**Background**

A building survey company needs to see under floors, into crawl spaces and up at joists without sending a person in. It wants a radio-controlled, four-wheel inspection rover with a camera mast. One surveyor lowers it through a floor hatch and steers by live video. The company will equip its teams with 40 rovers a year.

**Goals**

- Carry the company's cased action camera and a lamp, together 0.25 kg. The camera hangs on two 3 mm lugs with an M5 cross bolt.
- Raise the lens to at least 650 mm above the floor. From there it must look 80° to each side and straight up; parked, it must look straight down.
- Drive at 0.7 m/s or more with the camera parked, and turn round in a space 700 mm wide.
- Run for 2 hours on a charge, at 11.1 V and 27 W on average.

**Constraints**

- Parked size at most 600 mm long, 480 mm wide and 480 mm high. Mass at most 7.5 kg.
- Clear rubble 50 mm high.
- Stay upright on a 15° slope with the camera in any permitted position.
- Take 150 N radially on one wheel when it drops off an edge.
- The mast must not fall if power fails.
- Floors are damp and dusty. The electronics in the body need protection to IP54.
- Parts and labour should cost no more than €2,500 a rover.
- The maker is a small robotics firm with milling, turning, welding, printing and an assembly bench. It buys in castings, mouldings, sheet work, springs, composites, circuit boards, heat treatment and coatings.

## Design

## What the crawl space asks for

I allow 6.1 kg, or 60 N. Three requirements shape the machine:

- **Turning in 700 mm.** This rules on the steering.
- **650 mm up, yet 480 mm high when parked.** The camera's support has to fold.
- **No fall without power.** The mast's drives must hold by themselves.

The hard load cases are 150 N on one wheel, a mast reaching fully forward, and an actuator stalled against a joist.

## Choosing the layout

| Question | Chosen | Weighed against it | Why that loses |
|---|---|---|---|
| Turning | Four driven wheels, skid steer | Front wheels steered 30° | 198/tan 30° = 343 mm to the middle of the rear axle, plus 212 mm to the tyre's edge: a circle of at least 1.1 m |
| Lifting the camera | Two links, 317 and 360 mm | One 415 mm link | Laid back at a slant it fits the parked size, but it gives only one reach at each height |
| Moving the links | Linear actuators | Standard servos on the hinges | 0.7 N m continuous against 2.5 N m, and limp without power |
| Shoulder | Two 80 N actuators | One | On the rear stop it would hold about 60 N; it can hold 45 N unpowered |
| Body | Bent sheet | Milled from solid | 260 × 200 × 63 mm is an 8.8 kg billet |
| Tyres | Bought | Own mould | Only 160 tyres a year would carry its cost |

The last two rows follow from the cost limit.

Wheelbase is 198 mm and track 326 mm, with 170 mm tyres. The parked rover sweeps a circle of about 630 mm, set by the camera. The battery lies behind the middle, against the mast's weight.

## Wheels that overhang their motors

The middle of each wheel lies 63 mm outside the side wall, too far out for a gearbox shaft. A separate stainless axle therefore runs in two 10 × 22 × 6 mm bearings, 17 mm apart. At 150 N the outer bearing carries 150 × 54/17 = 476 N. The axle's weakest section is the 8 mm step, 24 mm from the load: 150 × 24 = 3,600 N mm, or 72 MPa against a yield strength of about 240 MPa, though the sharp corner may double the stress locally.

Two set screws lock the axle to the motor shaft without backlash. I estimate that they hold 5 N m, still to be tested, against a 1.8 N m peak. A port in the housing lets the key in.

## A mast that holds itself

The links are carbon tubes, 16 mm outside and 14 mm inside, in milled clamps. Aluminium plugs keep the clamps from crushing them. If the elbow actuator stalls, the lower tube sees up to 150 N × 73 mm = 11 N m at the yoke. Its section modulus is 166 mm³, so the bending stress is 66 MPa, before the twist from the actuator's sideways offset and the local rise at the 2 mm pin hole. All three must be summed against the supplier's strength before release.

| Axis | Needs | Has |
|---|---|---|
| Wheel | Turning on the spot at friction 0.8: 60 × 0.8 × 99/163 = 29 N in all, 0.62 N m each | 1 N m rated, 1.8 N m peak |
| Shoulder | Full forward reach: about 2.5 N m on a 51 mm lever, 25 N per actuator | 60 N rated, 80 N peak, 45 N held unpowered |
| Elbow | Upper link level: about 2.1 N m on the shortest lever, 51 mm, 41 N | 100 N rated and held unpowered, 150 N peak |
| Pan | 0.39 kg at 78 mm at most: 0.30 N m | 0.7 N m rated, 2 N m stall |
| Tilt | 0.25 kg at 40 mm: 0.10 N m | 0.7 N m rated, 2 N m stall |

With the mast on its rear stop the shoulder lever shrinks to 26 mm. There the controller must limit the elbow, so that each shoulder actuator holds about 30 N. Its program isn't part of this design yet.

The hinges turn on hardened 6 mm pins in 6 × 13 × 5 mm bearings. In the head, each servo's hub runs in its own 12 × 21 × 5 mm bearing, which relieves the servo's own bearings.

## Making 40 a year without moulds

| Pieces | Material | Process and what it asks |
|---|---|---|
| Floor, walls, deck, radio guard | Aluminium 5052-H32 | Laser, and brake for walls and guard; one thickness per piece, relief where bends meet; powder coated |
| Front and rear plates | Aluminium 5052-H32 | Laser, anodised |
| Camera angle, lamp bracket | Aluminium 5052-H32 | Laser and brake |
| Base, backing and servo plates | Aluminium 6061-T6 | Laser, then drilled, reamed or tapped |
| Cheeks, clevises, clamps, yoke, rod collar, side and bearing plates, lamp housing | Aluminium 6061-T6 | Milled; inside corners take a cutter's radius |
| Bearing housings, wheel hexagons | Aluminium 6061-T6 | Turned, then milled |
| Pin, bearing and servo hubs, tube plugs, stop, wheel caps | Aluminium 6061-T6 | Turned; the servo hubs are also broached, into an undercut |
| Axles, pin collars, hinge spacers | Stainless steel 303 | Turned |
| Camera mount, battery tray | PA12 | Printed |
| Gaskets, tyre inserts | Foam | Laser cut; sawn from tube |
| Control and lamp boards | FR4 | Etched |

Tyres, rims, gearmotors, actuators, servos, radios, bearings, seals and carbon tubes are bought.

## Power and moving leads

An 11.1 V, 6.2 Ah pack feeds a 20 A fuse, the main switch and one control board. The pack is 33 mm high, so it stands in a well of its tray, 2 mm below the body's floor. That leaves the leads above it their room. Four wheel drivers limited to 3.2 A draw 12.8 A at most.

Six slit grommets pass the leads through the deck. Their holes are large enough for finished plugs, so the mast can be wired on the bench. Conduits loop past shoulder and elbow, and a tie under each grommet keeps pull off the plugs. Camera and lamp leads arch freely over pan and tilt, then are tied to the camera angle.

## Building it and getting back in

1. Press the nuts into the walls, and fit motors and axle cartridges.
2. Join the walls to the floor, seal the corners, and fit end plates and electronics.
3. Build the mast and its wiring on the loose deck.
4. Lay the deck beside the body, plug it in, and close it on its gasket.
5. Fit the battery from below, then the wheels.

The battery tray is also a gasketed hatch: four screws free the pack and open the way to fuse and USB socket. For larger repairs the deck lies beside the body, still plugged in.

## Check against the brief

- **Payload 0.25 kg, camera lugs:** met. The mount has three 3 mm fingers, 3.2 mm apart, for the M5 bolt, and the drives above carry the weight.
- **Lens height 650 mm:** met, about 780 mm.
- **View:** met. Pan is ±90°; tilt reaches straight up when raised and straight down when parked. Parked, the pan axis stands only 21° above level, so panning mostly rolls the picture when the camera looks forward.
- **Speed 0.7 m/s:** met on the level: 100 rpm × 11.1/12 gives 0.82 m/s free, and 0.7 m/s at 0.46 N m a wheel, or 22 N of drag in all. With the mast forward, the controller must limit it to 0.3 m/s.
- **Turning in 700 mm:** met, about 630 mm.
- **2 hours at 11.1 V and 27 W:** met when new by the pack's rating, 68.8 Wh/27 W = 2.5 h, still to be tested. A 5 Ah pack would give 55.5 Wh/27 W = 2.06 h when new and fall short as it ages. To last 2 hours when worn to 80% of its capacity, a pack needs 27 × 2/(0.8 × 11.1) = 6.1 Ah. The 6.2 Ah pack then still gives 55.1 Wh/27 W = 2.04 h, only 2% over, so a worn pack must be run to cut-off.
- **Parked size:** met, about 530 × 425 × 430 mm, wire aerials included.
- **Mass 7.5 kg:** to be tested; estimated at 6.1 kg.
- **Rubble 50 mm:** met, 56 mm under the battery tray, whose lower edges are chamfered. The tyres' sink under load, still to be measured, must stay below 6 mm.
- **15° slope:** to be tested. I estimate 18° at full forward reach.
- **150 N on a wheel:** to be tested by a drop. The axle's stress above is low, but rim, bearings and side wall are in the path too.
- **Mast holds without power:** to be tested; the ratings cover it within the controller's limits, if neither shoulder actuator takes over 45 N of the pair's 60 N. The pan and tilt servos have no brakes, so the head may nod or swing; unless the company allows that, both need brakes.
- **IP54:** to be tested. The body has gaskets, shaft seals and a vent membrane. The hinges have only their bearings' own shields.
- **€2,500:** not costed; priced parts and a timed build must settle it before release. Bought wheels, flat laser-cut plates and the absence of moulds serve it.

The wheels have no brakes either: shorted motors only slow the rover on a slope, and only under power. To park there it needs a brake, which isn't in the model yet.

design.py (build123d, millimetres) builds the pieces and their assembly, and ends with product, the parts list, where each made piece names the folder of its shop programs. Its other words: bodies: what moves as one, the first standing still; joins: how the copies of a body hold; joints: a tree, each at 0 in the pose drawn; stops: copies that meet at the end of a range; loops: pins that close a linkage; rolls: how it runs on the floor; cables: drawn only; order: each copy with the way it comes from, and how far; show: about six seconds of the product at work; along: threaded on before the wire is fixed; yearly: how many are made in a year; spec: the ratings, loads, sizes and flows of such a product; drives: what moves each axis; tools: tool points with their payload. Part 1 of 3:

FILE: design.py
"""Radio-controlled four-wheel inspection rover with a folding camera mast."""
import math

from build123d import *


# ---- Running gear
TYRE_R = 85
TYRE_HALF = 49.5  # half the width over the side lugs
TYRE_WALL = 2
INSERT = (160, 32, 60)  # diameter, wall, width
LUG_H = 3
TYRE_RIB = (65, 0.5)  # the ring on each side wall: radius, height
TYRE_CREASE = (73.5, 0.7)  # the step from side wall to shoulder: radius, height
LUG_POCKET = (73, 8, 0.8)  # in each lug's side face: radius, width, depth
LUGS = 18  # on each half of the tread, staggered
WHEELBASE = 198
TRACK = 326
BEAD_R = 48.5  # 3.8 inch monster-truck bead seat
BEAD_OUT = 32.5  # outer face of a bead from the wheel's middle
RIM_LIP_R = 51
RIM_HALF = 35
RIM_RING_R = 41
RIM_WALL = 2.2
RING_BACK = 32.3
DRAFT = 1
SPOKES = 6
SPOKE_W = 15
STUDS = 24
STUD_R = 46.5
SLEEVE_D = 24
SLEEVE_START = -17
HUB_FACE = 15  # where the cap bears on the rim
HEX = 17  # 17 mm wheel hexagon
HEX_L = 20
HEX_COLLAR_D = 24
HEX_COLLAR_L = 7
CAP_D = 29
CAP_H = 8
CAP_SINK = 9

# ---- Wheel drive, measured outward from the side wall
MOTOR_D = 37
MOTOR_GEARS = 26.5
MOTOR_CAN = 31
MOTOR_OFF = 7  # the gearbox's middle above its shaft
MOTOR_PCD = 31  # six M3 of the 37D gearbox
MOTOR_BOSS = (12, 6)  # the 37D gearbox's pilot round its shaft
MOTOR_SHAFT = 6
MOTOR_FLAT = 5.5
MOTOR_SHAFT_L = 22
MOTOR_TAG = 11
MOTOR_HOLES = [(MOTOR_PCD / 2 * math.cos(math.radians(a)), MOTOR_OFF + MOTOR_PCD / 2 * math.sin(math.radians(a))) for a in (30, 90, 150, 210, 330, 270)]
FAR_HOLES, NEAR_HOLES = MOTOR_HOLES[:3], MOTOR_HOLES[3:5]
FOOT_HOLES = [(-18, -7.5), (18, -7.5)]
WHEEL_BEARING = (10, 22, 6)  # 6900
HOUSING_FLANGE = (45, 43, 5)
HOUSING_RISE = 5.5  # the flange's middle above the axle
HOUSING_D = 28
HOUSING_L = 38
REGISTER_L = 5  # the bore that centres the housing on the gearbox's pilot
HOUSING_RELIEF_D = 19  # so that the shoulder bears on the outer ring only
BEARINGS_AT = (6, 23)
CLIP_GROOVE = (BEARINGS_AT[1] + WHEEL_BEARING[2], 23, 1.1)  # DIN 472 22 x 1
HEAD_POCKET = (6.5, 2.2)
SEAL_W = 7
AXLE_START = BEARINGS_AT[0]
AXLE_HUB_D = 17  # between the bearings
AXLE_SHOULDER = (13.6, 0.5)  # at each end of the hub; it bears on an inner ring only
AXLE_BORE_L = 15.5  # 6 H7 for the gearbox's shaft
AXLE_PILOT = (5.5, 17)  # drilled before it is bored and reamed: diameter, depth
GRUB = (4, 5)  # the set screws that lock the hub on that shaft
GRUB_AT = 16.5
GRUBS = [(90, MOTOR_FLAT - MOTOR_SHAFT / 2), (0, MOTOR_SHAFT / 2)]  # round the axle, and the tip from its axis: one on the flat, one square to it
PORT_SCREW = (4, 4)  # shuts the hole in the housing through which the key reaches them
PORT_FACE = (8, 0.6)  # its spot face: diameter, depth
AXLE_STEP = HOUSING_L + 1
AXLE_TIP_D = 8
AXLE_END = 76
AXLE_TAP = 9
CROSS_PIN = (3, 16)
CROSS_PIN_AT = 58  # near the wheel's middle, where the axle is not bent and the rim shuts the pin in

# ---- Chassis
BOX_L = 260
BOX_W = 200
FLOOR_Z = 65
DECK_Z = 128
SHEET = 2  # also the inside bend radius
PLATE = 3
GASKET = 3  # closed-cell foam
GASKET_GAP = 2  # kept by a stop at each screw
DECK_STOP_D = 6
WALL_LOW = FLOOR_Z + SHEET
WALL_H = DECK_Z - PLATE - GASKET_GAP - WALL_LOW
WALL_Z = WALL_LOW + WALL_H / 2
SIDE_FLANGE = 18
SIDE_FLANGE_L = 212
END_FLANGE = 23
SCREW_Y = 90
END_SCREW_X = 117
SIDE_SCREWS = [-82, 0, 82]
END_SCREWS = [-SCREW_Y, 0, SCREW_Y]
LID_HOLES = [(x, s * SCREW_Y) for s in (-1, 1) for x in SIDE_SCREWS] + [(s * END_SCREW_X, y) for s in (1, -1) for y in END_SCREWS]
CLINCH_HOLE = 4.2
PANEL = (194, 40)
PANEL_Z = 94
PANEL_PITCH = 27
PANEL_HOLES = [(y, s * PANEL_PITCH / 2) for y in END_SCREWS for s in (-1, 1)]
WINDOW = (68, 22, 46)  # behind the bright plates: length, height, offset
HEADLAMPS = [(-48, 3), (48, 3)]
HEADLAMP = (8, 13, 5)  # thread, bezel, height
PILOT_LAMPS = [(-27.5, -1), (27.5, -1)]
PILOT_LAMP = (6, 8.5, 4)
WHIP_Y = 73
WHIP_REACH = 38
WHIP_H = 178
SMA = 6.35  # 1/4-36 SMA socket
SWITCH_AT = 24
SWITCH_CUT = (19.2, 13)
SWITCH_TAGS = (0, -7)
JACK_AT = -24
TETHER = 1  # the dust cap's ring and strap
VENT_AT = -60
VENT = (5, 12, 0.3)  # hole, membrane, thickness
GROMMETS = {  # one for each conduit and lead: place, hole in the deck (which passes its plugs), the diameter that it grips
    "camera": ((-39, -54), 16, 12), "servos": ((-20, 63), 16, 12), "elbow": ((-30, 44), 14, 10), "shoulder": ((-40, 60), 12, 8), "lamp": ((-22, -44), 12, 4), "receiver": ((-70, 68), 12, 4)}
GROMMET_SQUEEZE = 0.5  # its bore is so much smaller
GUARD_X = -87
GUARD = (114, 30, 18)  # width, height, foot
GUARD_R = 8
GUARD_HOLES = [(12, -48), (12, 48)]
RECEIVER = (12, 44, 15)

# ---- Inside the box
BATTERY = (46, 138, 33)
BATTERY_X = -52  # as far back as the motors allow, against the weight of the mast
TRAY_WALL = 2
TRAY_FLOOR = -2  # the pack stands in a well, so that the leads have room above it
TRAY_BRIDGE = 2  # between the pack and the strap's tunnel
TRAY_H = 16
TRAY = (BATTERY[0] + 1 + 2 * TRAY_WALL, BATTERY[1] + 1 + 2 * TRAY_WALL)
HATCH = (TRAY[0] + 1, TRAY[1] + 1)  # the opening in the floor, through which the tray goes in from below
TRAY_FLANGE = (80, 162, 3)
TRAY_SCREWS = [(x, y) for x in (-35, 35) for y in (-45, 45)]
TRAY_GASKET = (4, 2, 1.3)  # width, thickness, and the depth of its groove, to which it is squeezed
STRAP = (20, 1.5)
BOARD = (92, 150, 1.6)
BOARD_X = 32
BOARD_HOLES = [(x, y) for x in (-41, 41) for y in (-70, 70)] + [(-24, 0), (41, 0)]
STANDOFF_H = 10
PLUGS = {  # the middle of each socket on the control board
    "front right": (20, -68), "rear right": (-22, -68), "front left": (20, 68), "rear left": (-22, 68), "thermistor": (-40, -58), "charger": (-40, -44), "battery": (-40, -23), "switch": (-40, 16),
    **{name: (41, y) for name, y in {"front lamps": -56, "video": -42, "camera": -29, "lamp": -19, "receiver": -10, "pan": 11, "tilt": 24, "lifter": 36, "right strut": 47, "left strut": 58}.items()}}
VIDEO = (26, 40, 10)
VIDEO_X = -92

# ---- Mast
SHOULDER_X = 81
SHOULDER_Z = 154.5
LOWER_L = 317
UPPER_L = 360
LOWER_ANGLE = 128.5
UPPER_ANGLE = -24.3
WRIST_BEND = 45
CAMERA_DIP = 84
TUBE_D = 16
TUBE_BORE = 14
PLUG_L = 18
PLUG_D = TUBE_BORE - 0.2
PLUG_BORE = 7
PLUG_GROOVE = (9, 4)  # all round, for the pin's tip and the epoxy: diameter, width
CLOCK_PIN = (2, 5)  # through each clamp and the tube's wall
CLOCK_ANGLE = 30  # in yoke and rod collar, from the left toward the slit
SPACER_H = 6
BASE_Z = DECK_Z + SPACER_H
BASE_LEG = (42, 101, 40)  # from x, to x, width
BASE_BAR = (19, 82)  # from x, width
BASE_HOLES = [(95, 0), (52, -13), (52, 13), (27, -17), (27, 17)]
BASE_PATTERNS = [38, 76]
BASE_SPARES = [(36.5, s * y) for s in (-1, 1) for y in (18, 26, 34)]  # free holes along the cross bar
BACKING = (88, 52, 4)
BACKING_X = 60
PATTERN_R = 9.8  # hub pattern: holes on a 19.6 circle
PATTERN_BORE = 12
CHEEK = (36, 11, 7)
CHEEK_R = 10
CHEEK_IN = 11
CHEEK_SCREW = 13.5
CHEEK_TAP = 6.5
CHEEK_RISE = SHOULDER_Z - BASE_Z - PLATE
DOWEL = (3, 8)  # two line up each cheek, and one squares each clevis
DOWEL_DEPTH = DOWEL[1] - PLATE + 1
CHEEK_DOWEL = 8.5
CHEEK_SLOT = 4  # for a cheek's second dowel, whose distance from the first may so be 0.5 off
CLEVIS_DOWEL = 6
SHOULDER_RANGE = (-28, 49)
STOP_X = BASE_PATTERNS[0] + PATTERN_R  # the post on which the mast rests when it is folded right back
STOP_D = 10
STOP_TAP = 8
HINGE_BEARING = (6, 13, 5)  # 686
HINGE_WEB_D = 11
SHOULDER_PIN_L = 60
ELBOW_PIN_L = 70
ELBOW_PIN_Y = -19.5
HUB_D = 25
PIN_HUB = (8, 6.5)  # flange, boss
BEARING_HUB_L = 24
COLLAR_D = 13
COLLAR_L = 8
NOSE_D = 8
NOSE_BORE = 6.1
END_PLAY = 0.1  # of two 686 bearings together
EYE_R = 13
TONGUE = (4, 10)  # its faces from the tube's axis
CLAMP_W = 22
CLAMP_FROM = 17
CLAMP_TO = 33
CLAMP_TOP = 8.5
EAR_W = 12
EAR_TOP = 15.5
SLIT = 2
PINCH = 12  # pinch screws from the tube's axis
PINCH_AT = [21, 29]
UPPER_Y = 2 * TONGUE[1] + 1
FOOT_X = 26.7
FOOT_RISE = 11
STRUT_Y = 31  # the two shoulder actuators
LIFTER_Y = 40  # the elbow actuator
YOKE_AT = 244
YOKE_T = 8
YOKE_REAR = 32.5
YOKE_SIDE = 13
YOKE_HOLES = [(22, -11), (22, 3), (21, 17)]
YOKE_HOLE_D = 8
RING_AT = 253
RING_T = 7
RING_DROP = 14.3
RING_R = 11
RING_EAR = 18
RING_PINCH = 14
FORK_SLOT = 6.5
CLEVIS_FLOOR = 5  # the slot's floor under the pivot
FORK_EAR = 3.5
FORK_TIP = 4.5
FORK_DEPTH = 6
CLEVIS_BOSS = 6
PIVOT = (4, 10, 7)  # shoulder screw: shoulder diameter and length, thread length
PIVOT_HOLE = 4.1
PIVOT_TAP = 8
LUG = (6, 8, 4.04)  # actuator eye: width, diameter, hole
STROKE = 100
SLEEVE = 12
ROD_D = 9
ROD_TAIL = 12  # how far a closed rod reaches into its case
STRUT = dict(case=(6, 45), sleeve=153, closed=162)
LIFTER = dict(case=(7, 60), sleeve=166, closed=194)
TIE = (3.6, 1.2, 6.4, 4.6)  # width and thickness of the strap, length and height of the head
SMALL_TIE = (2.5, 1, 4.2, 3)
CONDUIT = 12
TIES = [(58, 185), (76, 15), (112, -18), (197, -24), (217, -14)]  # along the upper tube, and the side on which the conduit lies
SLEEVE_TIE_AT = 50  # along each shoulder actuator; it holds the actuator's own wires
WIRE = 1.3
GUIDE_AT = 122  # a double-loop tie, tight on the sleeve; the conduit slides through its other loop
GUIDE_LOOP = (18, 12.8)  # that loop's bore, and how far its middle lies outboard of the sleeve's and behind it
CROSS_TIE_AT = 82  # where the actuators' conduit is tied across the back of the left sleeve
STRUT_CONDUIT = GROMMETS["shoulder"][2]

# ---- Head
SERVO = (40.4, 20)
SERVO_MID = -10.1
SERVO_UP = 10
SERVO_DOWN = 26.7
SERVO_EAR = 2.5
SERVO_HOLES = [(SERVO_MID + x, y) for x in (-24, 24) for y in (-5, 5)]  # standard servo, holes at 48 x 10
SPLINE = (5.9, 5.4, 25)  # 25-tooth servo spline
SPLINE_Z = (12, 15.4)
SERVO_PLATE = (-40, 20)
SERVO_WINDOW = (SERVO[0] + 0.6, SERVO[1] + 0.5)
SERVO_NOTCH = (2, 5)  # in the window's end, to pass the servo's lead and its boot: depth, width
BLOCK_W = 33
BLOCK_L = 28
BLOCK_H = 24
BLOCK_T = 6
BLOCK_TAP = 6
SIDE_SPARE_D = 2.5  # the two holes of the side plate's pattern that take no screw
BLOCK_FLOAT = 4  # the servo plate's holes for M3: it follows the hub by 0.5 each way
BLOCK_HOLES = [(x, s * (BLOCK_W - BLOCK_T) / 2) for s in (1, -1) for x in (-11, 11)]
HEAD_BEARING = (12, 21, 5)  # 6801-2RS
HEAD_WEB_D = 18.5
SERVO_HUB = (36.5, 41.5)  # its flange above the servo's ears
SERVO_HUB_NECK = 13.6
SERVO_HUB_FLOAT = 0.4  # between neck and bearing, so that the hub seats on the servo's shaft alone
SPLINE_RELIEF = (6.4, 0.8)  # the undercut in which the broach runs out and its chips fall free: diameter, width
SERVO_HUB_FLOOR = 18.4
SERVO_HUB_BORE = 6.5
PILOT_L = 2
ANGLE_W = 35
ANGLE_TOP = 17.5
ANGLE_DROP = 36
ANGLE_FOOT = 72
TIE_SLOT = (4, 3)  # in the angle's leg, one thickness from its edge
CAMERA_TIE_X = -12  # on the top edge
LAMP_TIE_Z = -10  # on the rear edge
CAMERA_LEAD = 5
LAMP_LEAD = 4
CAMERA_PORT = (5, 43)  # in the case's left side
USB = (3, 7, 6)  # mini USB: thickness, width, depth
USB_BODY = (9, 14, 10)
CAMERA_Y = -48
CAMERA = (28, 70, 51)
CAMERA_MID = (-2.5, 26.5)
LENS_Y = 16
LENS_Z = 33
LENS_OUT = 19.5
DISPLAY_AT = (-17, 34)
FINGER = 3  # action-camera mount: 3 mm fingers, M5 thumbscrew
FINGER_GAP = 3.2
FINGER_R = 7.5
FINGER_AT = (-3, -10)
NUT_BOSS = (14, 4.5, 7.9)  # the thumbscrew's nut is pressed in: diameter, height, across the flats
MOUNT_HOLES = [(FINGER_AT[0] + 7 * s, 17 * s) for s in (-1, 1)]  # clear of the thumbscrew and its nut
BRACKET = (36.5, 20, 50)  # foot, upright, width
LAMP_X = 21.5
LAMP_Z = -25.5
LAMP = (72, 21, 8)
LED_PITCH = 25
LENS_D = 12
LAMP_BOARD = (68, 17, 1.6)
LAMP_RECESS = (LAMP_BOARD[0] + 0.4, LAMP_BOARD[1] + 0.4)  # the board's seat in the housing's back
LAMP_BOARD_R = 3
LAMP_SCREWS = [(-12.5, 4.5), (12.5, 4.5)]
LAMP_POCKET_Y = -3
LAMP_PADS = (30.5, LAMP_POCKET_Y)  # where the lead is soldered through the board
LAMP_POCKET = (65, 10, 1.6)  # room for resistors and solder

LOW = (Align.CENTER, Align.CENTER, Align.MIN)
HIGH = (Align.CENTER, Align.CENTER, Align.MAX)
PITCH = {2.5: 0.45, 3: 0.5, 4: 0.7, 5: 0.8}
CLEAR = {3: 3.4, 4: 4.5}
LEAD_IN = 0.4
SLIP = 0.02  # taken off a shaft that slides into a reamed hole
PRESS = 0.01  # an N7 bearing seat lies so far under its ring
TIGHT = 0.004  # and a k5 journal so far over it


def pattern(start):
    """Four holes of the hub pattern."""
    return [(PATTERN_R * math.cos(math.radians(a)), PATTERN_R * math.sin(math.radians(a))) for a in range(start, 360, 90)]


def turned(*points):
    """A solid of revolution about z through (radius, z) corners."""
    with BuildPart() as solid:
        with BuildSketch(Plane.XZ):
            Polygon(*points, align=None)
        revolve(axis=Axis.Z)
    return solid.part


def tap_hole(d, depth):
    """A blind tapped hole down from z = 0, with its drilled run-out."""
    core, floor = (d - PITCH[d]) / 2, -depth - 3 * PITCH[d]
    return turned((0, 0), (d / 2, 0), (d / 2, -depth), (core, -depth), (core, floor), (0, floor - 0.6 * core))


def seat(d, depth):
    """A flat-bottomed bore down from z = 0, with a lead-in."""
    return turned((0, 0), (d / 2 + LEAD_IN, 0), (d / 2, -LEAD_IN), (d / 2, -depth), (0, -depth))


def dowel_hole():
    """A blind reamed hole down from z = 0, for what stands of a dowel above the base plate."""
    r = DOWEL[0] / 2
    return turned((0, 0), (r + LEAD_IN, 0), (r, -LEAD_IN), (r, -DOWEL_DEPTH), (0, -DOWEL_DEPTH - 0.6 * r))


def channel(width, depth, t):
    """Section of a bent channel that stands on y = 0."""
    with BuildSketch() as section:
        with Locations((0, depth)):
            RectangleRounded(width, 2 * depth, 2 * t)
            RectangleRounded(width - 2 * t, 2 * depth - 2 * t, t, mode=Mode.SUBTRACT)
        Rectangle(width, depth, align=(Align.CENTER, Align.MIN), mode=Mode.INTERSECT)
    return section.sketch


def angle(foot, upright, t):
    """Section of a bent angle with its outer corner at the origin."""
    with BuildSketch() as section:
        with Locations((foot, 0)):
            add(channel(2 * foot, upright, t))
        Rectangle(foot, upright, align=Align.MIN, mode=Mode.INTERSECT)
    return section.sketch


def spline_points(less=0):
    return [((SPLINE[k % 2] / 2 - less) * math.cos(math.pi * k / SPLINE[2]), (SPLINE[k % 2] / 2 - less) * math.sin(math.pi * k / SPLINE[2])) for k in range(2 * SPLINE[2])]


def round_z(a):
    return Vector(math.cos(math.radians(a)), math.sin(math.radians(a)))


def facing(point, way):
    """A place whose z points that way."""
    return Plane(point, z_dir=way).location


# ---------------------------------------------------------------- wheels
def carcass():
    """Section of the tyre's body under the lugs, closed at the bead seat."""
    crown, half, (rib, high), (crease, step) = TYRE_R - LUG_H, TYRE_HALF - 1.5, TYRE_RIB, TYRE_CREASE
    with BuildSketch(Plane.XZ) as section:
        with BuildLine():
            Polyline((BEAD_R, 0), (BEAD_R, BEAD_OUT), (RIM_LIP_R + 0.5, BEAD_OUT), (RIM_LIP_R + 3, half - 2.5))
            RadiusArc((RIM_LIP_R + 3, half - 2.5), (RIM_LIP_R + 6, half), 3.1)
            Polyline((RIM_LIP_R + 6, half), (rib - 1, half), (rib - 0.5, half + high), (rib + 0.5, half + high), (rib + 1, half), (crease, half), (crease + step, half - step))
            RadiusArc((crease + step, half - step), (crown - 3, 41), 8)
            TangentArc((crown, 0), (crown - 3, 41), tangent=(0, 1))
            Line((crown, 0), (BEAD_R, 0))
        make_face()
        mirror(about=Plane.XZ)
    return section.sketch


def tyre_room():
    """Section of the hollow; beads and shoulders are thicker than the crown."""
    crown, half = TYRE_R - LUG_H - TYRE_WALL, TYRE_HALF - 1.5 - TYRE_WALL
    with BuildSketch(Plane.XZ) as section:
        with BuildLine():
            Polyline((BEAD_R, 0), (BEAD_R, BEAD_OUT - 4), (RIM_LIP_R + 2.2, BEAD_OUT - 1.3), (RIM_LIP_R + 5, half - 3.5), (RIM_LIP_R + 9, half), (TYRE_R - 18, half))
            RadiusArc((TYRE_R - 18, half), (crown - 2.3, 36), 11.5)
            TangentArc((crown, 0), (crown - 2.3, 36), tangent=(0, 1))
            Line((crown, 0), (BEAD_R, 0))
        make_face()
        mirror(about=Plane.XZ)
    return section.sketch


def tyre_lug():
    """One chevron lug with its two sipes; it wraps round the shoulder."""
    with BuildPart() as lug:
        with BuildSketch(Plane.XZ.rotated((0, 0, -20))) as section:
            Polygon((TYRE_R, -5), (TYRE_R, 17), (TYRE_R - 3.6, 48), (TYRE_R - 6, TYRE_HALF), (TYRE_R - 18, TYRE_HALF), (TYRE_R - 18, -5), align=None)
            fillet(section.vertices().group_by(Axis.X)[-1].sort_by(Axis.Y)[-1], 70)
        revolve(axis=Axis.Z, revolution_arc=40)
        with BuildSketch(Plane.YZ):
            Polygon((-6, 52), (-6.5, 40), (-10.5, 13), (-18, -1.5), (-7, -1.5), (2, 13), (6, 40), (5.5, 52), align=None)
            with Locations((5, 35), (-9, 15)):
                Rectangle(13, 1.6, mode=Mode.SUBTRACT)
        extrude(amount=2 * TYRE_R, mode=Mode.INTERSECT)
        with Locations((LUG_POCKET[0], 0, TYRE_HALF)):
            Box(LUG_POCKET[1], *LUG_POCKET[1:], align=HIGH, mode=Mode.SUBTRACT)
    return lug.part


def tyre_skin():
    """The tyre's outside, solid down to the bead seat."""
    lug = tyre_lug()
    with BuildPart() as skin:
        revolve(carcass(), axis=Axis.Z)
        add([lug.rotate(Axis.Z, k * 360 / LUGS) for k in range(LUGS)])
        add([lug.mirror(Plane.XY).rotate(Axis.Z, (k + 0.5) * 360 / LUGS) for k in range(LUGS)])
    return skin.part


def make_tyre():
    with BuildPart() as tyre:
        add(tyre_skin())
        revolve(tyre_room(), axis=Axis.Z, mode=Mode.SUBTRACT)
    return tyre.part


def make_tyre_insert():
    """A length of closed-cell foam tube, drawn free; rim, beads and crown squeeze it."""
    d, wall, wide = INSERT
    with BuildPart() as insert:
        Cylinder(d / 2, wide)
        Hole(d / 2 - wall)
    return insert.part


SPOKE_FACE = [(BEAD_R - 1, RING_BACK), (RIM_RING_R, RING_BACK), (24, 19), (17, HUB_FACE), (0, HUB_FACE)]


def spoke_star(inset):
    with BuildSketch() as star:
        Circle(21 - inset)
        with PolarLocations(BEAD_R / 2, SPOKES, 90):
            Rectangle(BEAD_R - inset, SPOKE_W - 2 * inset)
    return star.sketch


def rim_flutes():
    """A shallow flute along each spoke."""
    with BuildPart() as flutes:
        with BuildSketch():
            with PolarLocations(BEAD_R / 2, SPOKES, 90):
                Rectangle(BEAD_R, SPOKE_W - 5)
        extrude(amount=RIM_HALF)
        add(turned((25, 18.7), (RIM_RING_R - 1, 30.5), (RIM_RING_R - 1, RIM_HALF), (25, RIM_HALF)), mode=Mode.INTERSECT)
    return flutes.part


def make_rim():
    inside, slope = BEAD_R - RIM_WALL, math.tan(math.radians(DRAFT))
    with BuildPart() as hollow:  # the spokes and the middle of the face are cored from behind
        extrude(spoke_star(RIM_WALL), amount=RIM_HALF, taper=DRAFT)
        add(turned((0, 0), (BEAD_R, 0), (BEAD_R, RING_BACK), (RIM_RING_R + 3, RING_BACK), (RIM_RING_R + 1, 29.3), (25, 15.7), (17.5, HUB_FACE - 3), (0, HUB_FACE - 3)), mode=Mode.INTERSECT)
    with BuildPart() as rim:
        extrude(Location((0, 0, RIM_HALF), (180, 0, 0)) * spoke_star(0), amount=RIM_HALF, taper=DRAFT)
        add(turned((0, 7), (22, 9), (BEAD_R - 1, 24), *SPOKE_FACE), mode=Mode.INTERSECT)  # the dished face
        add([rim_flutes(), hollow.part], mode=Mode.SUBTRACT)
        add(turned((inside + 0.6, -RIM_HALF), (RIM_LIP_R, -RIM_HALF), (RIM_LIP_R, -BEAD_OUT - 0.2), (BEAD_R, -BEAD_OUT), (BEAD_R, BEAD_OUT), (RIM_LIP_R, BEAD_OUT + 0.2), (RIM_LIP_R, RIM_HALF),
                   (RIM_RING_R + 1.5, RIM_HALF), (RIM_RING_R, RING_BACK), (inside + 0.6 - slope * (RIM_HALF + RING_BACK), RING_BACK)))
        add(turned((0, SLEEVE_START), (SLEEVE_D / 2, SLEEVE_START), (SLEEVE_D / 2 + slope * (HUB_FACE - SLEEVE_START), HUB_FACE), (0, HUB_FACE)))
        with BuildSketch(Plane.XY.offset(SLEEVE_START)):
            RegularPolygon(HEX / 2 + 0.3, 6, major_radius=False)
        extrude(amount=HUB_FACE - 3.5 - SLEEVE_START, taper=DRAFT / 2, mode=Mode.SUBTRACT)
        Hole(AXLE_TIP_D / 2 + 0.2)
        with Locations((0, 0, RIM_HALF)), PolarLocations(STUD_R, STUDS):
            Cone(1.7, 1.4, 1.2, align=LOW)
    return rim.part


CAP_PROFILE = [(CAP_D / 2 - 1.5, CAP_H), (CAP_D / 2, CAP_H - 1.5), (CAP_D / 2, LEAD_IN), (CAP_D / 2 - LEAD_IN, 0)]
HEX_TOP = HEX_COLLAR_L + HEX_L
HEX_CONE = [(HEX / 2 + 0.3, HEX_TOP), (HEX / 2 + 1.5, HEX_TOP - 1.2)]


def make_hub_cap():
    with BuildPart() as cap:
        add(turned((0, CAP_H), *CAP_PROFILE, (0, 0)))
        with Locations((0, 0, CAP_H)):
            CounterSinkHole(CLEAR[4] / 2, CAP_SINK / 2, counter_sink_angle=90)
    return cap.part


def make_hex_hub():
    with BuildPart() as hub:
        Cylinder(HEX_COLLAR_D / 2, HEX_COLLAR_L, align=LOW)
        chamfer(hub.edges().group_by(Axis.Z)[0], LEAD_IN)
        with BuildSketch(Plane.XY.offset(HEX_COLLAR_L)):
            RegularPolygon(HEX / 2, 6, major_radius=False)
        extrude(amount=HEX_L)
        add(turned(*HEX_CONE, (HEX_CONE[1][0], HEX_TOP)), mode=Mode.SUBTRACT)
        with Locations(Rot(180, 0, 0)):
            add(seat(AXLE_TIP_D, HEX_TOP), mode=Mode.SUBTRACT)
        with Locations(Location((0, 0, CROSS_PIN_AT - AXLE_STEP), (90, 0, 0))):
            Hole(CROSS_PIN[0] / 2)
    return hub.part


def axle_profile():
    r, tip, hub, shoulder, c = (WHEEL_BEARING[0] + TIGHT) / 2, (AXLE_TIP_D - SLIP) / 2, AXLE_HUB_D / 2, AXLE_SHOULDER[0] / 2, LEAD_IN
    back, front, step = BEARINGS_AT[0] + WHEEL_BEARING[2], BEARINGS_AT[1], AXLE_SHOULDER[1]
    return [(tip - c, AXLE_END), (tip, AXLE_END - c), (tip, AXLE_STEP), (r - c, AXLE_STEP), (r, AXLE_STEP - 2 * c), (r, front), (shoulder, front), (shoulder, front - step), (hub, front - step),
            (hub, back + step), (shoulder, back + step), (shoulder, back), (r, back), (r, AXLE_START + c), (r - c, AXLE_START)]


GRUB_PLACES = [facing(round_z(a) * (tip + GRUB[1]) + (0, 0, GRUB_AT), round_z(a)) for a, tip in GRUBS]
KEY_PORT = facing((0, HOUSING_D / 2 - PORT_FACE[1], GRUB_AT), (0, 1, 0))


def make_axle():
    """Its own bearings hold it both ways and bear the wheel's load. Two set screws lock it on the gearbox's shaft without backlash: drawn to 2 N m, they hold about 5 N m."""
    r, pilot, end, floor = MOTOR_SHAFT / 2, AXLE_PILOT[0] / 2, AXLE_START + AXLE_BORE_L, AXLE_START + AXLE_PILOT[1]
    with BuildPart() as axle:
        add(turned((0, AXLE_END), *axle_profile(), (0, AXLE_START)))
        add(turned((0, AXLE_START), (r + LEAD_IN, AXLE_START), (r, AXLE_START + LEAD_IN), (r, end), (pilot, end), (pilot, floor), (0, floor + 0.6 * pilot)), mode=Mode.SUBTRACT)
        with Locations(*[facing((0, 0, GRUB_AT), round_z(a)) for a, _ in GRUBS]):
            Cylinder(GRUB[0] / 2, AXLE_HUB_D, align=LOW, mode=Mode.SUBTRACT)
        with Locations((0, 0, AXLE_END)):
            add(tap_hole(4, AXLE_TAP), mode=Mode.SUBTRACT)
        with Locations(Location((0, 0, CROSS_PIN_AT), (90, 0, 0))):
            Hole(CROSS_PIN[0] / 2)
    return axle.part


def make_bearing_housing():
    """Register and bearing bore are bored in one chucking, so that the axle runs in line with the gearbox."""
    z, groove, wide = CLIP_GROOVE
    with BuildPart() as housing:
        with BuildSketch():
            with Locations((0, HOUSING_RISE)):
                RectangleRounded(*HOUSING_FLANGE[:2], 6)
        extrude(amount=HOUSING_FLANGE[2])
        Cylinder(HOUSING_D / 2, HOUSING_L, align=LOW)
        with Locations(Rot(180, 0, 0)):
            add(seat(MOTOR_BOSS[0], REGISTER_L), mode=Mode.SUBTRACT)
        with Locations((0, 0, HOUSING_L)):
            Cylinder(HOUSING_RELIEF_D / 2, HOUSING_L - REGISTER_L, align=HIGH, mode=Mode.SUBTRACT)
            add(seat(WHEEL_BEARING[1], HOUSING_L - BEARINGS_AT[0]), mode=Mode.SUBTRACT)
        with Locations((0, 0, z)):
            Cylinder(groove / 2, wide, align=LOW, mode=Mode.SUBTRACT)
        with Locations(*FAR_HOLES, *FOOT_HOLES):
            Hole(CLEAR[3] / 2)
        with Locations(*NEAR_HOLES):
            Cylinder(HEAD_POCKET[0] / 2, HEAD_POCKET[1], align=LOW, mode=Mode.SUBTRACT)
        with Locations(KEY_PORT):
            Cylinder(PORT_FACE[0] / 2, PORT_FACE[1], align=LOW, mode=Mode.SUBTRACT)
            Cylinder(PORT_SCREW[0] / 2, PORT_SCREW[1], align=HIGH, mode=Mode.SUBTRACT)
    return housing.part


def make_gearmotor():
    back = -MOTOR_GEARS - MOTOR_CAN
    with BuildPart() as motor:
        with Locations((0, MOTOR_OFF)):
            add(turned((0, 0), (MOTOR_D / 2, 0), (MOTOR_D / 2, -MOTOR_GEARS), (17.2, -MOTOR_GEARS), (17.2, back + 1.5), (15.7, back), (5, back), (5, back - 2.5), (0, back - 2.5)))
        Cylinder((MOTOR_BOSS[0] - SLIP) / 2, MOTOR_BOSS[1], align=LOW)
        Cylinder(MOTOR_SHAFT / 2 + 0.03, 2 * MOTOR_BOSS[1], mode=Mode.SUBTRACT)
        with Locations(*MOTOR_HOLES):
            Cylinder(1.5, 4, align=HIGH, mode=Mode.SUBTRACT)
        with Locations((-MOTOR_TAG, MOTOR_OFF, back), (MOTOR_TAG, MOTOR_OFF, back)):
            Box(0.5, 3, 6, align=HIGH)
    return motor.part


def make_gearmotor_shaft():
    r = (MOTOR_SHAFT - SLIP) / 2
    with BuildPart() as shaft:
        add(turned((0, -5.9), (r, -5.9), (r, MOTOR_SHAFT_L - 0.5), (r - 0.5, MOTOR_SHAFT_L), (0, MOTOR_SHAFT_L)))
        with Locations((0, MOTOR_FLAT, 8)):
            Box(MOTOR_SHAFT, MOTOR_SHAFT, MOTOR_SHAFT_L, align=LOW, mode=Mode.SUBTRACT)
    return shaft.part


def make_shaft_seal():
    r, out = WHEEL_BEARING[0] / 2, WHEEL_BEARING[1] / 2
    return turned((out - 0.4, 0), (out, 0.7), (out, SEAL_W - 0.7), (out - 0.4, SEAL_W), (out - 1.6, SEAL_W), (out - 1.6, 2), (r + 2.1, 2), (r + 2.1, 6.6), (r + 1.6, 6.6), (r, 5), (r + 1.4, 2), (r + 1.5, 0))


def make_circlip():
    r = CLIP_GROOVE[1] / 2
    with BuildPart() as clip:
        with BuildSketch():
            Circle(r)
            with Locations((0, -0.5)):
                Circle(r - 2, mode=Mode.SUBTRACT)
            with PolarLocations(r - 2.1, 2, -118, 112):
                Circle(2.05)
                Circle(1, mode=Mode.SUBTRACT)
            Rectangle(5, r, align=(Align.CENTER, Align.MAX), mode=Mode.SUBTRACT)
        extrude(amount=1)
    return clip.part


# ---------------------------------------------------------------- chassis
def side_wall_holes():
    """(x, y, diameter) in the web of a side wall."""
    drive = [(0, 0, MOTOR_BOSS[0] + 0.5), *[(x, y, CLEAR[3]) for x, y in FAR_HOLES + NEAR_HOLES], *[(x, y, CLINCH_HOLE) for x, y in FOOT_HOLES]]
    return [(s * WHEELBASE / 2 + x, TYRE_R - WALL_Z + y, d) for s in (-1, 1) for x, y, d in drive]


def make_side_wall():
    with BuildPart() as wall:
        extrude(Plane.YZ * channel(WALL_H, SIDE_FLANGE, SHEET), amount=SIDE_FLANGE_L / 2, both=True)
        extrude(Plane.XZ * channel(BOX_L - 2 * SHEET, SIDE_FLANGE, SHEET), amount=WALL_H / 2 - 2 * SHEET, both=True)
        for x, y, d in side_wall_holes():
            with Locations((x, y)):
                Cylinder(d / 2, 3 * SHEET, mode=Mode.SUBTRACT)
        with Locations(*[Location((x, 0, BOX_W / 2 - SCREW_Y), (90, 0, 0)) for x in SIDE_SCREWS]):
            Hole(CLINCH_HOLE / 2)
        with Locations(*[Location((0, PANEL_Z - WALL_Z + s * PANEL_PITCH / 2, BOX_W / 2 - SCREW_Y), (0, 90, 0)) for s in (-1, 1)]):
            Hole(CLINCH_HOLE / 2)
    return wall.part


def make_end_wall():
    with BuildPart() as wall:
        extrude(Plane.YZ * channel(WALL_H, END_FLANGE, SHEET), amount=BOX_W / 2, both=True)
        with BuildSketch():
            with Locations((0, PANEL_Z - WALL_Z)):
                with Locations((-WINDOW[2], 0), (WINDOW[2], 0)):
                    RectangleRounded(*WINDOW[:2], 3)
                for x, y in PANEL_HOLES:
                    with Locations((x, y)):
                        Circle((CLEAR[3] if x else CLINCH_HOLE) / 2)
        extrude(amount=SHEET, mode=Mode.SUBTRACT)
        with Locations(*[Location((x, 0, BOX_L / 2 - END_SCREW_X), (90, 0, 0)) for x in END_SCREWS]):
            Hole(CLINCH_HOLE / 2)
    return wall.part


def make_corner_seal():
    """The sealant that fills the seam and the bend reliefs at one corner of the box."""
    x, y, top, start = BOX_L / 2 - SHEET, BOX_W / 2, WALL_H / 2, SIDE_FLANGE_L / 2
    with BuildPart() as seal:
        with BuildSketch():
            with Locations((x, y)):
                Rectangle(1.5 * SHEET, 1.5 * SHEET, align=Align.MAX)
            with Locations((x - 2 * SHEET, y - 2 * SHEET)):
                Circle(2 * SHEET, mode=Mode.SUBTRACT)
        extrude(amount=top - 2 * SHEET)
        with BuildSketch(Plane.XZ.offset(-y)):
            with Locations((start, top - 2 * SHEET)):
                SlotOverall(2 * (x - start), 2 * SHEET)
                Rectangle(x - start, SHEET, align=Align.MIN, mode=Mode.INTERSECT)
        extrude(amount=SHEET)
        with Locations((start, y, top)):
            Box(BOX_L / 2 - END_FLANGE - start, SIDE_FLANGE, SHEET, align=(Align.MIN, Align.MAX, Align.MAX))
        mirror(about=Plane.XY)
    return seal.part


def pierced(length, width, corner, t, *holes):
    """A flat plate with rounded corners and groups of holes: (diameter, places)."""
    with BuildPart() as plate:
        with BuildSketch():
            RectangleRounded(length, width, corner)
            for d, places in holes:
                with Locations(*places):
                    Circle(d / 2, mode=Mode.SUBTRACT)
        extrude(amount=t)
    return plate.part


BOARD_POSTS = [(BOARD_X + x, y) for x, y in BOARD_HOLES]
TRAY_HOLES = [(BATTERY_X + x, y) for x, y in TRAY_SCREWS]
GUARD_SCREWS = [(GUARD_X - x, y) for x, y in GUARD_HOLES]


def make_floor():
    with BuildPart() as floor:
        add(pierced(BOX_L, BOX_W, 2, SHEET, (CLEAR[3], LID_HOLES), (CLINCH_HOLE, BOARD_POSTS + TRAY_HOLES)))
        with BuildSketch():
            with Locations((BATTERY_X, 0)):
                RectangleRounded(*HATCH, 3)
        extrude(amount=SHEET, mode=Mode.SUBTRACT)
    return floor.part


def make_deck():
    return pierced(BOX_L, BOX_W, 2, PLATE, (CLEAR[3], LID_HOLES + GUARD_SCREWS), (CLEAR[4], BASE_HOLES), *[(hole, [at]) for at, hole, _ in GROMMETS.values()])


def make_deck_gasket():
    with BuildPart() as gasket:
        add(pierced(BOX_L - 4, BOX_W - 4, 2, GASKET, (DECK_STOP_D, LID_HOLES)))
        with BuildSketch():
            RectangleRounded(BOX_L - 2 * END_FLANGE, BOX_W - 2 * SIDE_FLANGE, 3)
        extrude(amount=GASKET, mode=Mode.SUBTRACT)
    return gasket.part


def make_front_plate():
    return pierced(*PANEL, 3, SHEET, (CLEAR[3], PANEL_HOLES), (HEADLAMP[0] + 0.2, HEADLAMPS), (PILOT_LAMP[0] + 0.2, PILOT_LAMPS))


def make_rear_plate():
    with BuildPart() as plate:
        add(pierced(*PANEL, 3, SHEET, (CLEAR[3], PANEL_HOLES), (6.5, [(WHIP_Y, 0)]), (8.2, [(JACK_AT, 0)]), (VENT[0], [(VENT_AT, 0)])))
        with Locations((SWITCH_AT, 0)):
            Box(*SWITCH_CUT, 3 * SHEET, mode=Mode.SUBTRACT)
    return plate.part


def make_radio_guard():
    wide, high, foot = GUARD
    with BuildPart() as guard:
        extrude(Plane.XZ * angle(foot, high, SHEET), amount=wide / 2, both=True)
        fillet(guard.edges().filter_by(Axis.X).group_by(Axis.Z)[-1], GUARD_R)
        with Locations(*GUARD_HOLES):
            Hole(CLEAR[3] / 2)
    return guard.part


def hatch_band(play=0):
    """The band round the hatch on which the tray's gasket lies."""
    with BuildSketch() as band:
        for out, mode in ((1 + TRAY_GASKET[0] + play, Mode.ADD), (1 - play, Mode.SUBTRACT)):
            RectangleRounded(HATCH[0] + 2 * out, HATCH[1] + 2 * out, 3 + out, mode=mode)
    return band.sketch


def make_battery_tray():
    """It is also the service hatch: its flange lies under the floor, and it comes out with the pack, laying fuse and USB socket open."""
    wide, long, slot, room = BATTERY[0] + 1, BATTERY[1] + 1, STRAP[0] + 2, STRAP[1] + 0.5
    tunnel = TRAY_FLOOR - TRAY_BRIDGE - room
    with BuildPart() as tray:
        with BuildSketch():
            RectangleRounded(*TRAY, 3)
        extrude(amount=TRAY_H)
        with Locations((0, 0, -TRAY_FLANGE[2])):
            add(pierced(*TRAY_FLANGE[:2], 9, TRAY_FLANGE[2], (CLEAR[3] + 0.2, TRAY_SCREWS)))
        with BuildSketch(Plane.XY.offset(-TRAY_FLANGE[2])):  # the well, closed all round below the flange
            RectangleRounded(TRAY[0] + 3, TRAY[1] + 3, 4)
        extrude(amount=tunnel)
        chamfer(tray.edges().group_by(Axis.Z)[0], 2)  # it slides over rubble
        with Locations((0, 0, TRAY_FLOOR)):
            Box(wide, long, 2 * TRAY_H, align=LOW, mode=Mode.SUBTRACT)
        Box(2 * wide, slot, 2 * TRAY_H, align=LOW, mode=Mode.SUBTRACT)
        with Locations((0, 0, tunnel)):  # the strap's tunnel
            Box(BATTERY[0] + 2 * room, slot, room, align=LOW, mode=Mode.SUBTRACT)
        with Locations(*[(s * (BATTERY[0] + room) / 2, 0, tunnel) for s in (-1, 1)]):
            Box(room, slot, -tunnel, align=LOW, mode=Mode.SUBTRACT)
        with BuildSketch(Plane.XY.offset(TRAY_FLOOR)):
            with Locations((0, -40), (0, 40)):
                RectangleRounded(30, 40, 5)
        extrude(amount=tunnel - TRAY_FLOOR, mode=Mode.SUBTRACT)
        extrude(hatch_band(0.3), amount=-TRAY_GASKET[2], mode=Mode.SUBTRACT)
    return tray.part


def make_tray_gasket():
    with BuildPart() as gasket:
        extrude(hatch_band(), amount=TRAY_GASKET[1])
    return gasket.part


def make_battery():
    with BuildPart() as battery:
        Box(*BATTERY, align=LOW)
        fillet(battery.edges().filter_by(Axis.Y), 2)
    return battery.part


def make_battery_strap():
    wide, t = STRAP
    high = BATTERY[2] + TRAY_BRIDGE
    with BuildPart() as strap:
        with BuildSketch(Plane.XZ):
            with Locations((0, TRAY_FLOOR - TRAY_BRIDGE + high / 2)):
                RectangleRounded(BATTERY[0] + 2 * t, high + 2 * t, t + 0.1)
                Rectangle(BATTERY[0], high, mode=Mode.SUBTRACT)
        extrude(amount=wide / 2, both=True)
    return strap.part


def make_control_board():
    return pierced(*BOARD[:2], 3, BOARD[2], (3.2, BOARD_HOLES))


def make_video_transmitter():
    with BuildPart() as unit:
        Box(*VIDEO, align=LOW)
        with Locations((0, 0, VIDEO[2])), GridLocations(4, 0, 5, 1):
            Box(2, VIDEO[1], 3, align=HIGH, mode=Mode.SUBTRACT)
    return unit.part


def make_receiver():
    with BuildPart() as unit:
        Box(*RECEIVER, align=LOW)
        fillet(unit.edges().filter_by(Axis.X), 1.5)
    return unit.part


def make_grommet(hole, cable):
    r, lip, bore = hole / 2, hole / 2 + 2, cable - GROMMET_SQUEEZE
    return turned((bore / 2, 1.5), (bore / 2 + 0.5, 2), (lip - 1, 2), (lip, 1), (lip, 0), (r, 0), (r, -PLATE), (r + 1, -PLATE), (r + 1, -PLATE - 0.6), (r - 0.5, -PLATE - 2), (bore / 2, -PLATE - 2))


def make_panel_lamp(thread, bezel, high):
    r = bezel / 2
    with BuildPart() as lamp:
        add(turned((0, -10), (thread / 2, -10), (thread / 2, 0), (r, 0), (r, 1.5), (0.8 * r, high), (0.62 * r, high), (0.4 * r, 1.5), (0, 1.5)))
        with Locations((0, 0, 1.5)):
            Sphere(0.36 * r)
        with Locations((0, -1.3, -10), (0, 1.3, -10)):
            Box(0.5, 0.5, 4, align=HIGH)
    return lamp.part


def make_charging_socket():
    with BuildPart() as socket:
        add(turned((0, -13), (3.25, -13), (3.25, -8), (4, -8), (4, 0), (5, 0), (5, 2), (2.9, 2), (2.9, -7), (1.05, -7), (1.05, 1), (0, 1)))
    return socket.part


def make_socket_cap():
    """Its ring lies under the socket's flange; a strap leads from there to the plug, which has a tab for the fingers."""
    top = 4
    with BuildPart() as cap:
        add(turned((0, top), (5, top), (5.5, top - 0.5), (5.5, 2), (3, 2), (3, -0.6), (2.5, -1), (1.3, -1), (1.3, 1.5), (0, 1.5)))
        with BuildSketch(Plane.XY.offset(top)):
            with Locations((0, 5)):
                SlotCenterToCenter(8, 7, rotation=90)
        extrude(amount=-1.5)
        Cylinder(6.5, TETHER, align=HIGH)
        with BuildSketch(Plane.YZ):
            with Locations((0, (top - TETHER) / 2)):
                SlotOverall(26, top + TETHER)
                SlotOverall(26 - 2 * TETHER, top - TETHER, mode=Mode.SUBTRACT)
            Rectangle(26, 26, align=(Align.MAX, Align.CENTER), mode=Mode.INTERSECT)
        extrude(amount=2, both=True)
        Cylinder(4, TETHER, align=HIGH, mode=Mode.SUBTRACT)
    return cap.part


def make_vent():
    with BuildPart() as vent:
        Cylinder(VENT[1] / 2, VENT[2], align=LOW)
    return vent.part


def make_antenna_socket():
    with BuildPart() as socket:
        with BuildSketch(Plane.XY.offset(-SHEET)):
            RegularPolygon(4, 6, major_radius=False)
        extrude(amount=-2.5)
        Cylinder(SMA / 2, 8, align=LOW)
        Cylinder(SMA / 2, SHEET, align=HIGH)
        Cylinder(2.5, 9, align=HIGH)
    return socket.part


def make_whip():
    with BuildPart() as whip:
        add(turned((0, 8.5), (SMA / 2, 8.5), (SMA / 2, 3), (5, 3), (5, 14), (5.6, 15), (5.6, WHIP_REACH), (0, WHIP_REACH)))
        with Locations((0, 0, WHIP_REACH)):
            Sphere(6.2)
        with Locations(Location((0, 0, WHIP_REACH), (-87.3, 0, 0))):
            add(turned((0, 0), (5.7, 0), (5.7, 100), (5.2, 116), (3, 146), (2.7, WHIP_H - 1.5), (1.5, WHIP_H), (0, WHIP_H)))
    return whip.part


def make_main_switch():
    long, wide = SWITCH_CUT
    with BuildPart() as housing:
        Box(21, 15, 2, align=LOW)
        Box(long - 0.3, wide - 0.3, 12.5, align=HIGH)
        with BuildSketch(Plane.XZ):
            Polygon((long / 2 - 0.2, -SHEET + 0.3), (long / 2 + 0.5, -SHEET - 0.4), (long / 2 - 0.2, -8), align=None)
            mirror(about=Plane.YZ)
        extrude(amount=3, both=True)
        with Locations((0, 0, -4.6)):
            Box(long - 2.3, wide - 1.7, 10, align=LOW, mode=Mode.SUBTRACT)
        with Locations(Location((0, 0, 1), (90, 0, 0))):
            Cylinder(0.65, wide - 0.8, mode=Mode.SUBTRACT)
        with Locations(*[(x, 0, -12.5) for x in SWITCH_TAGS]):
            Box(0.8, 4.8, 7.5, align=HIGH)
    return housing.part


def make_switch_rocker():
    r = SWITCH_CUT[0] / 2 - 1.3
    with BuildPart() as rocker:
        with BuildSketch(Plane.XZ):
            Circle(r)
            Polygon((0, 1.3), (-r, 2.8), (-r, -2), (r, -2), (r, 2.8), align=None, mode=Mode.INTERSECT)
        extrude(amount=SWITCH_CUT[1] / 2 - 1, both=True)
        Cylinder(0.6, SWITCH_CUT[1] - 0.9, rotation=(90, 0, 0))
    return rocker.part

# ---------------------------------------------------------------- mast
CHEEK_HOLES = [(SHOULDER_X + x, s * (CHEEK_IN + CHEEK[2] / 2)) for s in (-1, 1) for x in (-CHEEK_SCREW, CHEEK_SCREW)]
CLEVIS_HOLES = [(FOOT_X, -STRUT_Y), (FOOT_X, STRUT_Y)]
DOWEL_HOLES = [(SHOULDER_X + x, y) for _, y in CHEEK_HOLES[::2] for x in (-CHEEK_DOWEL, CHEEK_DOWEL)] + [(FOOT_X, s * (STRUT_Y - CLEVIS_DOWEL)) for s in (-1, 1)]
DOWEL_SEAT = DOWEL[0] - 2 * PRESS


def make_base_plate():
    start, end, wide = BASE_LEG
    with BuildPart() as plate:
        with BuildSketch() as outline:
            with Locations((start, 0)):
                Rectangle(end - start, wide, align=(Align.MIN, Align.CENTER))
                Rectangle(start - BASE_BAR[0], BASE_BAR[1], align=(Align.MAX, Align.CENTER))
            fillet(outline.vertices(), 3)
        extrude(amount=PLATE)
        with Locations(*[(x, 0) for x in BASE_PATTERNS]):
            Hole(PATTERN_BORE / 2)
            with PolarLocations(PATTERN_R, 8):
                Hole(CLEAR[3] / 2)
        with Locations(*BASE_HOLES, *CLEVIS_HOLES):
            Hole(CLEAR[4] / 2)
        with Locations(*CHEEK_HOLES, *BASE_SPARES):
            Hole(CLEAR[3] / 2)
        with Locations(*DOWEL_HOLES):
            Hole(DOWEL_SEAT / 2)
    return plate.part


def stop_profile():
    """The top slopes as the flank of the lower clamp does at the end of its range."""
    lean, r = math.radians(180 - LOWER_ANGLE + SHOULDER_RANGE[0]), STOP_D / 2
    return [(at, round(CHEEK_RISE + (SHOULDER_X - STOP_X - at) * math.tan(lean) - CLAMP_W / 2 / math.cos(lean), 2)) for at in (r / 3, r)]


def make_shoulder_stop():
    with BuildPart() as stop:
        add(turned((0, stop_profile()[0][1]), *stop_profile(), (STOP_D / 2, 0), (0, 0)))
        with Locations(Rot(180, 0, 0)):
            add(tap_hole(3, STOP_TAP), mode=Mode.SUBTRACT)
    return stop.part


BACKING_HOLES = [(x - BACKING_X, y) for x, y in BASE_HOLES]


def make_backing_plate():
    return pierced(*BACKING[:2], 6, BACKING[2], (4, BACKING_HOLES), (22, [(14, 0)]))


def make_cheek():
    """One dowel places it by a reamed hole, and the other squares it by a slot."""
    long, high, t = CHEEK
    with BuildPart() as cheek:
        with BuildSketch() as outline:
            with Locations((0, -CHEEK_RISE)):
                Rectangle(long, high, align=(Align.CENTER, Align.MIN))
                Rectangle(2 * CHEEK_R, CHEEK_RISE, align=(Align.CENTER, Align.MIN))
            Circle(CHEEK_R)
            step = outline.vertices().filter_by_position(Axis.Y, high - CHEEK_RISE - 0.1, high - CHEEK_RISE + 0.1)
            fillet(step, 3.5)
        extrude(amount=t)
        Hole(HINGE_WEB_D / 2)
        with Locations((0, 0, t)):
            add(seat(HINGE_BEARING[1] - PRESS, HINGE_BEARING[2]), mode=Mode.SUBTRACT)
        with Locations(*[facing((x, -CHEEK_RISE, t / 2), (0, -1, 0)) for x in (-CHEEK_SCREW, CHEEK_SCREW)]):
            add(tap_hole(3, CHEEK_TAP), mode=Mode.SUBTRACT)
        with Locations(facing((-CHEEK_DOWEL, -CHEEK_RISE, t / 2), (0, -1, 0))):
            add(dowel_hole(), mode=Mode.SUBTRACT)
        with BuildSketch(Plane.XZ.offset(CHEEK_RISE)):
            with Locations((CHEEK_DOWEL, t / 2)):
                SlotOverall(CHEEK_SLOT, DOWEL[0] + SLIP)
        extrude(amount=-DOWEL_DEPTH, mode=Mode.SUBTRACT)
        chamfer(cheek.edges(Select.LAST).group_by(Axis.Y)[0], LEAD_IN)
    return cheek.part


CLOCK_AT = CLAMP_FROM + PLUG_L / 2
LOWER_CLOCKS = [(CLOCK_AT, 0), (LOWER_L - CLOCK_AT, 0), (YOKE_AT, -CLOCK_ANGLE)]  # along the link, and round it from the left
UPPER_CLOCKS = [(CLOCK_AT, 180), (UPPER_L - CLOCK_AT, 0), (RING_AT, CLOCK_ANGLE)]


def make_tube_clamp():
    """Eye about z, tube along +x; the tongue lies below the tube's axis and the slit above it."""
    near, far = TONGUE
    with BuildPart() as clamp:
        with BuildSketch(Plane.XY.offset(-far)) as tongue:
            Rectangle(CLAMP_TO, CLAMP_W, align=(Align.MIN, Align.CENTER))
            Circle(EYE_R)
            fillet(tongue.vertices().filter_by_position(Axis.X, 1, EYE_R), 6)
        extrude(amount=far - near)
        with BuildSketch(Plane.YZ.offset(CLAMP_FROM)):
            with Locations((0, -far)):
                Rectangle(CLAMP_W, far + CLAMP_TOP, align=(Align.CENTER, Align.MIN))
                Rectangle(EAR_W, far + EAR_TOP, align=(Align.CENTER, Align.MIN))
        extrude(amount=CLAMP_TO - CLAMP_FROM)
        with Locations(facing((CLAMP_TO, 0, 0), (1, 0, 0))):
            add(seat(TUBE_D, CLAMP_TO - CLAMP_FROM), mode=Mode.SUBTRACT)
        with Locations((CLAMP_TO, 0, 0)):
            Box(2 * (CLAMP_TO - CLAMP_FROM), SLIT, EAR_TOP, align=LOW, mode=Mode.SUBTRACT)
        with Locations(*[facing((x, 0, PINCH), (0, 1, 0)) for x in PINCH_AT]):
            Cylinder(CLEAR[3] / 2, EAR_W, align=LOW, mode=Mode.SUBTRACT)
            Cylinder(1.5, EAR_W, align=HIGH, mode=Mode.SUBTRACT)
        with Locations((0, 0, -near)):
            add(seat(PATTERN_BORE, far - near), mode=Mode.SUBTRACT)
        with Locations(*pattern(0)):
            Hole(CLEAR[3] / 2)
        with Locations(*pattern(45)):
            Hole(1.5)
        with Locations((CLOCK_AT, 0, 0)):
            Cylinder(CLOCK_PIN[0] / 2, far, align=HIGH, mode=Mode.SUBTRACT)
    return clamp.part


def make_tube(link, clocks):
    with BuildPart() as tube:
        add(make_spacer(TUBE_BORE, TUBE_D, link - 2 * CLAMP_FROM))
        with Locations(*[facing((0, 0, at - CLAMP_FROM), round_z(a)) for at, a in clocks]):
            Cylinder(CLOCK_PIN[0] / 2, TUBE_D, align=LOW, mode=Mode.SUBTRACT)
    return tube.part


def make_tube_plug():
    """It may lie any way round, and 1 off along the tube: the pin ends free in its groove."""
    r, bore, (root, wide) = PLUG_D / 2, PLUG_BORE / 2, PLUG_GROOVE
    with BuildPart() as plug:
        add(turned((bore, 0), (r, 0), (r, PLUG_L - LEAD_IN), (r - LEAD_IN, PLUG_L), (bore, PLUG_L)))
        with Locations((0, 0, (PLUG_L - wide) / 2)):
            add(make_spacer(root, TUBE_D, wide), mode=Mode.SUBTRACT)
    return plug.part


def pin_hub_profile():
    (flange, boss), pilot, c = PIN_HUB, (PATTERN_BORE - 2 * SLIP) / 2, LEAD_IN
    return [(COLLAR_D / 2 - c, flange + boss), (COLLAR_D / 2, flange + boss - c), (COLLAR_D / 2, flange), (HUB_D / 2 - c, flange), (HUB_D / 2, flange - c), (HUB_D / 2, 0),
            (pilot, 0), (pilot, TONGUE[0] - TONGUE[1] + c), (pilot - c, TONGUE[0] - TONGUE[1])]


def make_pin_hub():
    top, low = sum(PIN_HUB), TONGUE[0] - TONGUE[1]
    with BuildPart() as hub:
        add(turned((0, top), *pin_hub_profile(), (0, low)))
        with Locations((0, 0, top)):
            add(seat(HINGE_BEARING[0], top - low), mode=Mode.SUBTRACT)
        with Locations(*pattern(45)):
            Hole(CLEAR[3] / 2)
        with Locations(facing((0, 0, top - PIN_HUB[1] / 2), (-1, 0, 0))):
            Cylinder(1.5, COLLAR_D, align=LOW, mode=Mode.SUBTRACT)
    return hub.part


def make_bearing_hub():
    with BuildPart() as hub:
        Cylinder(HUB_D / 2, BEARING_HUB_L, align=LOW)
        chamfer(hub.edges().filter_by(GeomType.CIRCLE), LEAD_IN)
        Hole(HINGE_WEB_D / 2)
        with Locations(Pos(0, 0, BEARING_HUB_L), Rot(180, 0, 0)):
            add(seat(HINGE_BEARING[1] - PRESS, HINGE_BEARING[2]), mode=Mode.SUBTRACT)
        with Locations(*pattern(45)):
            Hole(CLEAR[3] / 2)
    return hub.part


def make_hinge_pin(length):
    with BuildPart() as pin:
        Cylinder(HINGE_BEARING[0] / 2, length, align=LOW)
        chamfer(pin.edges().filter_by(GeomType.CIRCLE), LEAD_IN)
    return pin.part


def pin_collar_profile():
    """The nose bears on a bearing's inner ring only; pushed home before it is locked, it takes up the hinge's play."""
    return [(NOSE_D / 2, 0), (NOSE_D / 2, 0.6), (COLLAR_D / 2 - LEAD_IN, 0.6), (COLLAR_D / 2, 0.6 + LEAD_IN), (COLLAR_D / 2, COLLAR_L)]


def make_pin_collar():
    r = HINGE_BEARING[0] / 2
    with BuildPart() as collar:
        add(turned((r + LEAD_IN, 0), *pin_collar_profile(), (r, COLLAR_L), (r, LEAD_IN)))
        with Locations(facing((0, 0, COLLAR_L / 2), (1, 0, 0))):
            Cylinder(1.5, COLLAR_D, align=LOW, mode=Mode.SUBTRACT)
    return collar.part


def make_spacer(bore, outside, length):
    return turned((bore / 2, 0), (outside / 2, 0), (outside / 2, length), (bore / 2, length))


def make_bearing_spacer():
    """Shorter than the hub's web, so that the collar can take up the bearings' play, and no more."""
    return make_spacer(NOSE_BORE, NOSE_D, BEARING_HUB_L - 2 * HINGE_BEARING[2] - END_PLAY)


def make_elbow_spacer():
    return make_spacer(NOSE_BORE, NOSE_D, UPPER_Y - sum(TONGUE))


FORK_OUT = FORK_SLOT / 2 + FORK_EAR


def pivot_hole():
    """For a shoulder screw from +z through a fork whose slot lies about z = 0."""
    with BuildPart() as hole:
        Cylinder(PIVOT_HOLE / 2, FORK_OUT, align=LOW)
        with Locations((0, 0, -FORK_SLOT / 2)):
            add(tap_hole(3, PIVOT_TAP))
    return hole.part


def pinch_hole():
    with BuildPart() as hole:
        Cylinder(CLEAR[3] / 2, EAR_W / 2, align=LOW)
        Cylinder(1.5, EAR_W / 2, align=HIGH)
    return hole.part


def make_clevis():
    with BuildPart() as clevis:
        with BuildSketch(Plane.XZ.offset(-FORK_OUT)):
            Circle(FORK_TIP)
            Rectangle(2 * FORK_TIP, FOOT_RISE, align=(Align.CENTER, Align.MAX))
        extrude(amount=FORK_OUT + FORK_SLOT / 2 + CLEVIS_BOSS)
        Box(3 * FORK_TIP, FORK_SLOT, 2 * CLEVIS_FLOOR, mode=Mode.SUBTRACT)
        with Locations(facing((0, 0, 0), (0, 1, 0))):
            Cylinder(PIVOT_HOLE / 2, FORK_OUT, align=LOW, mode=Mode.SUBTRACT)
            Cylinder(1.5, FORK_SLOT + CLEVIS_BOSS, align=HIGH, mode=Mode.SUBTRACT)
        Cylinder(2, FOOT_RISE, align=HIGH, mode=Mode.SUBTRACT)
        with Locations(facing((0, -CLEVIS_DOWEL, -FOOT_RISE), (0, 0, -1))):
            add(dowel_hole(), mode=Mode.SUBTRACT)
    return clevis.part


YOKE_PIVOTS = [(YOKE_REAR, -STRUT_Y, -1), (YOKE_REAR, STRUT_Y, 1), (YOKE_SIDE, LIFTER_Y, 1)]
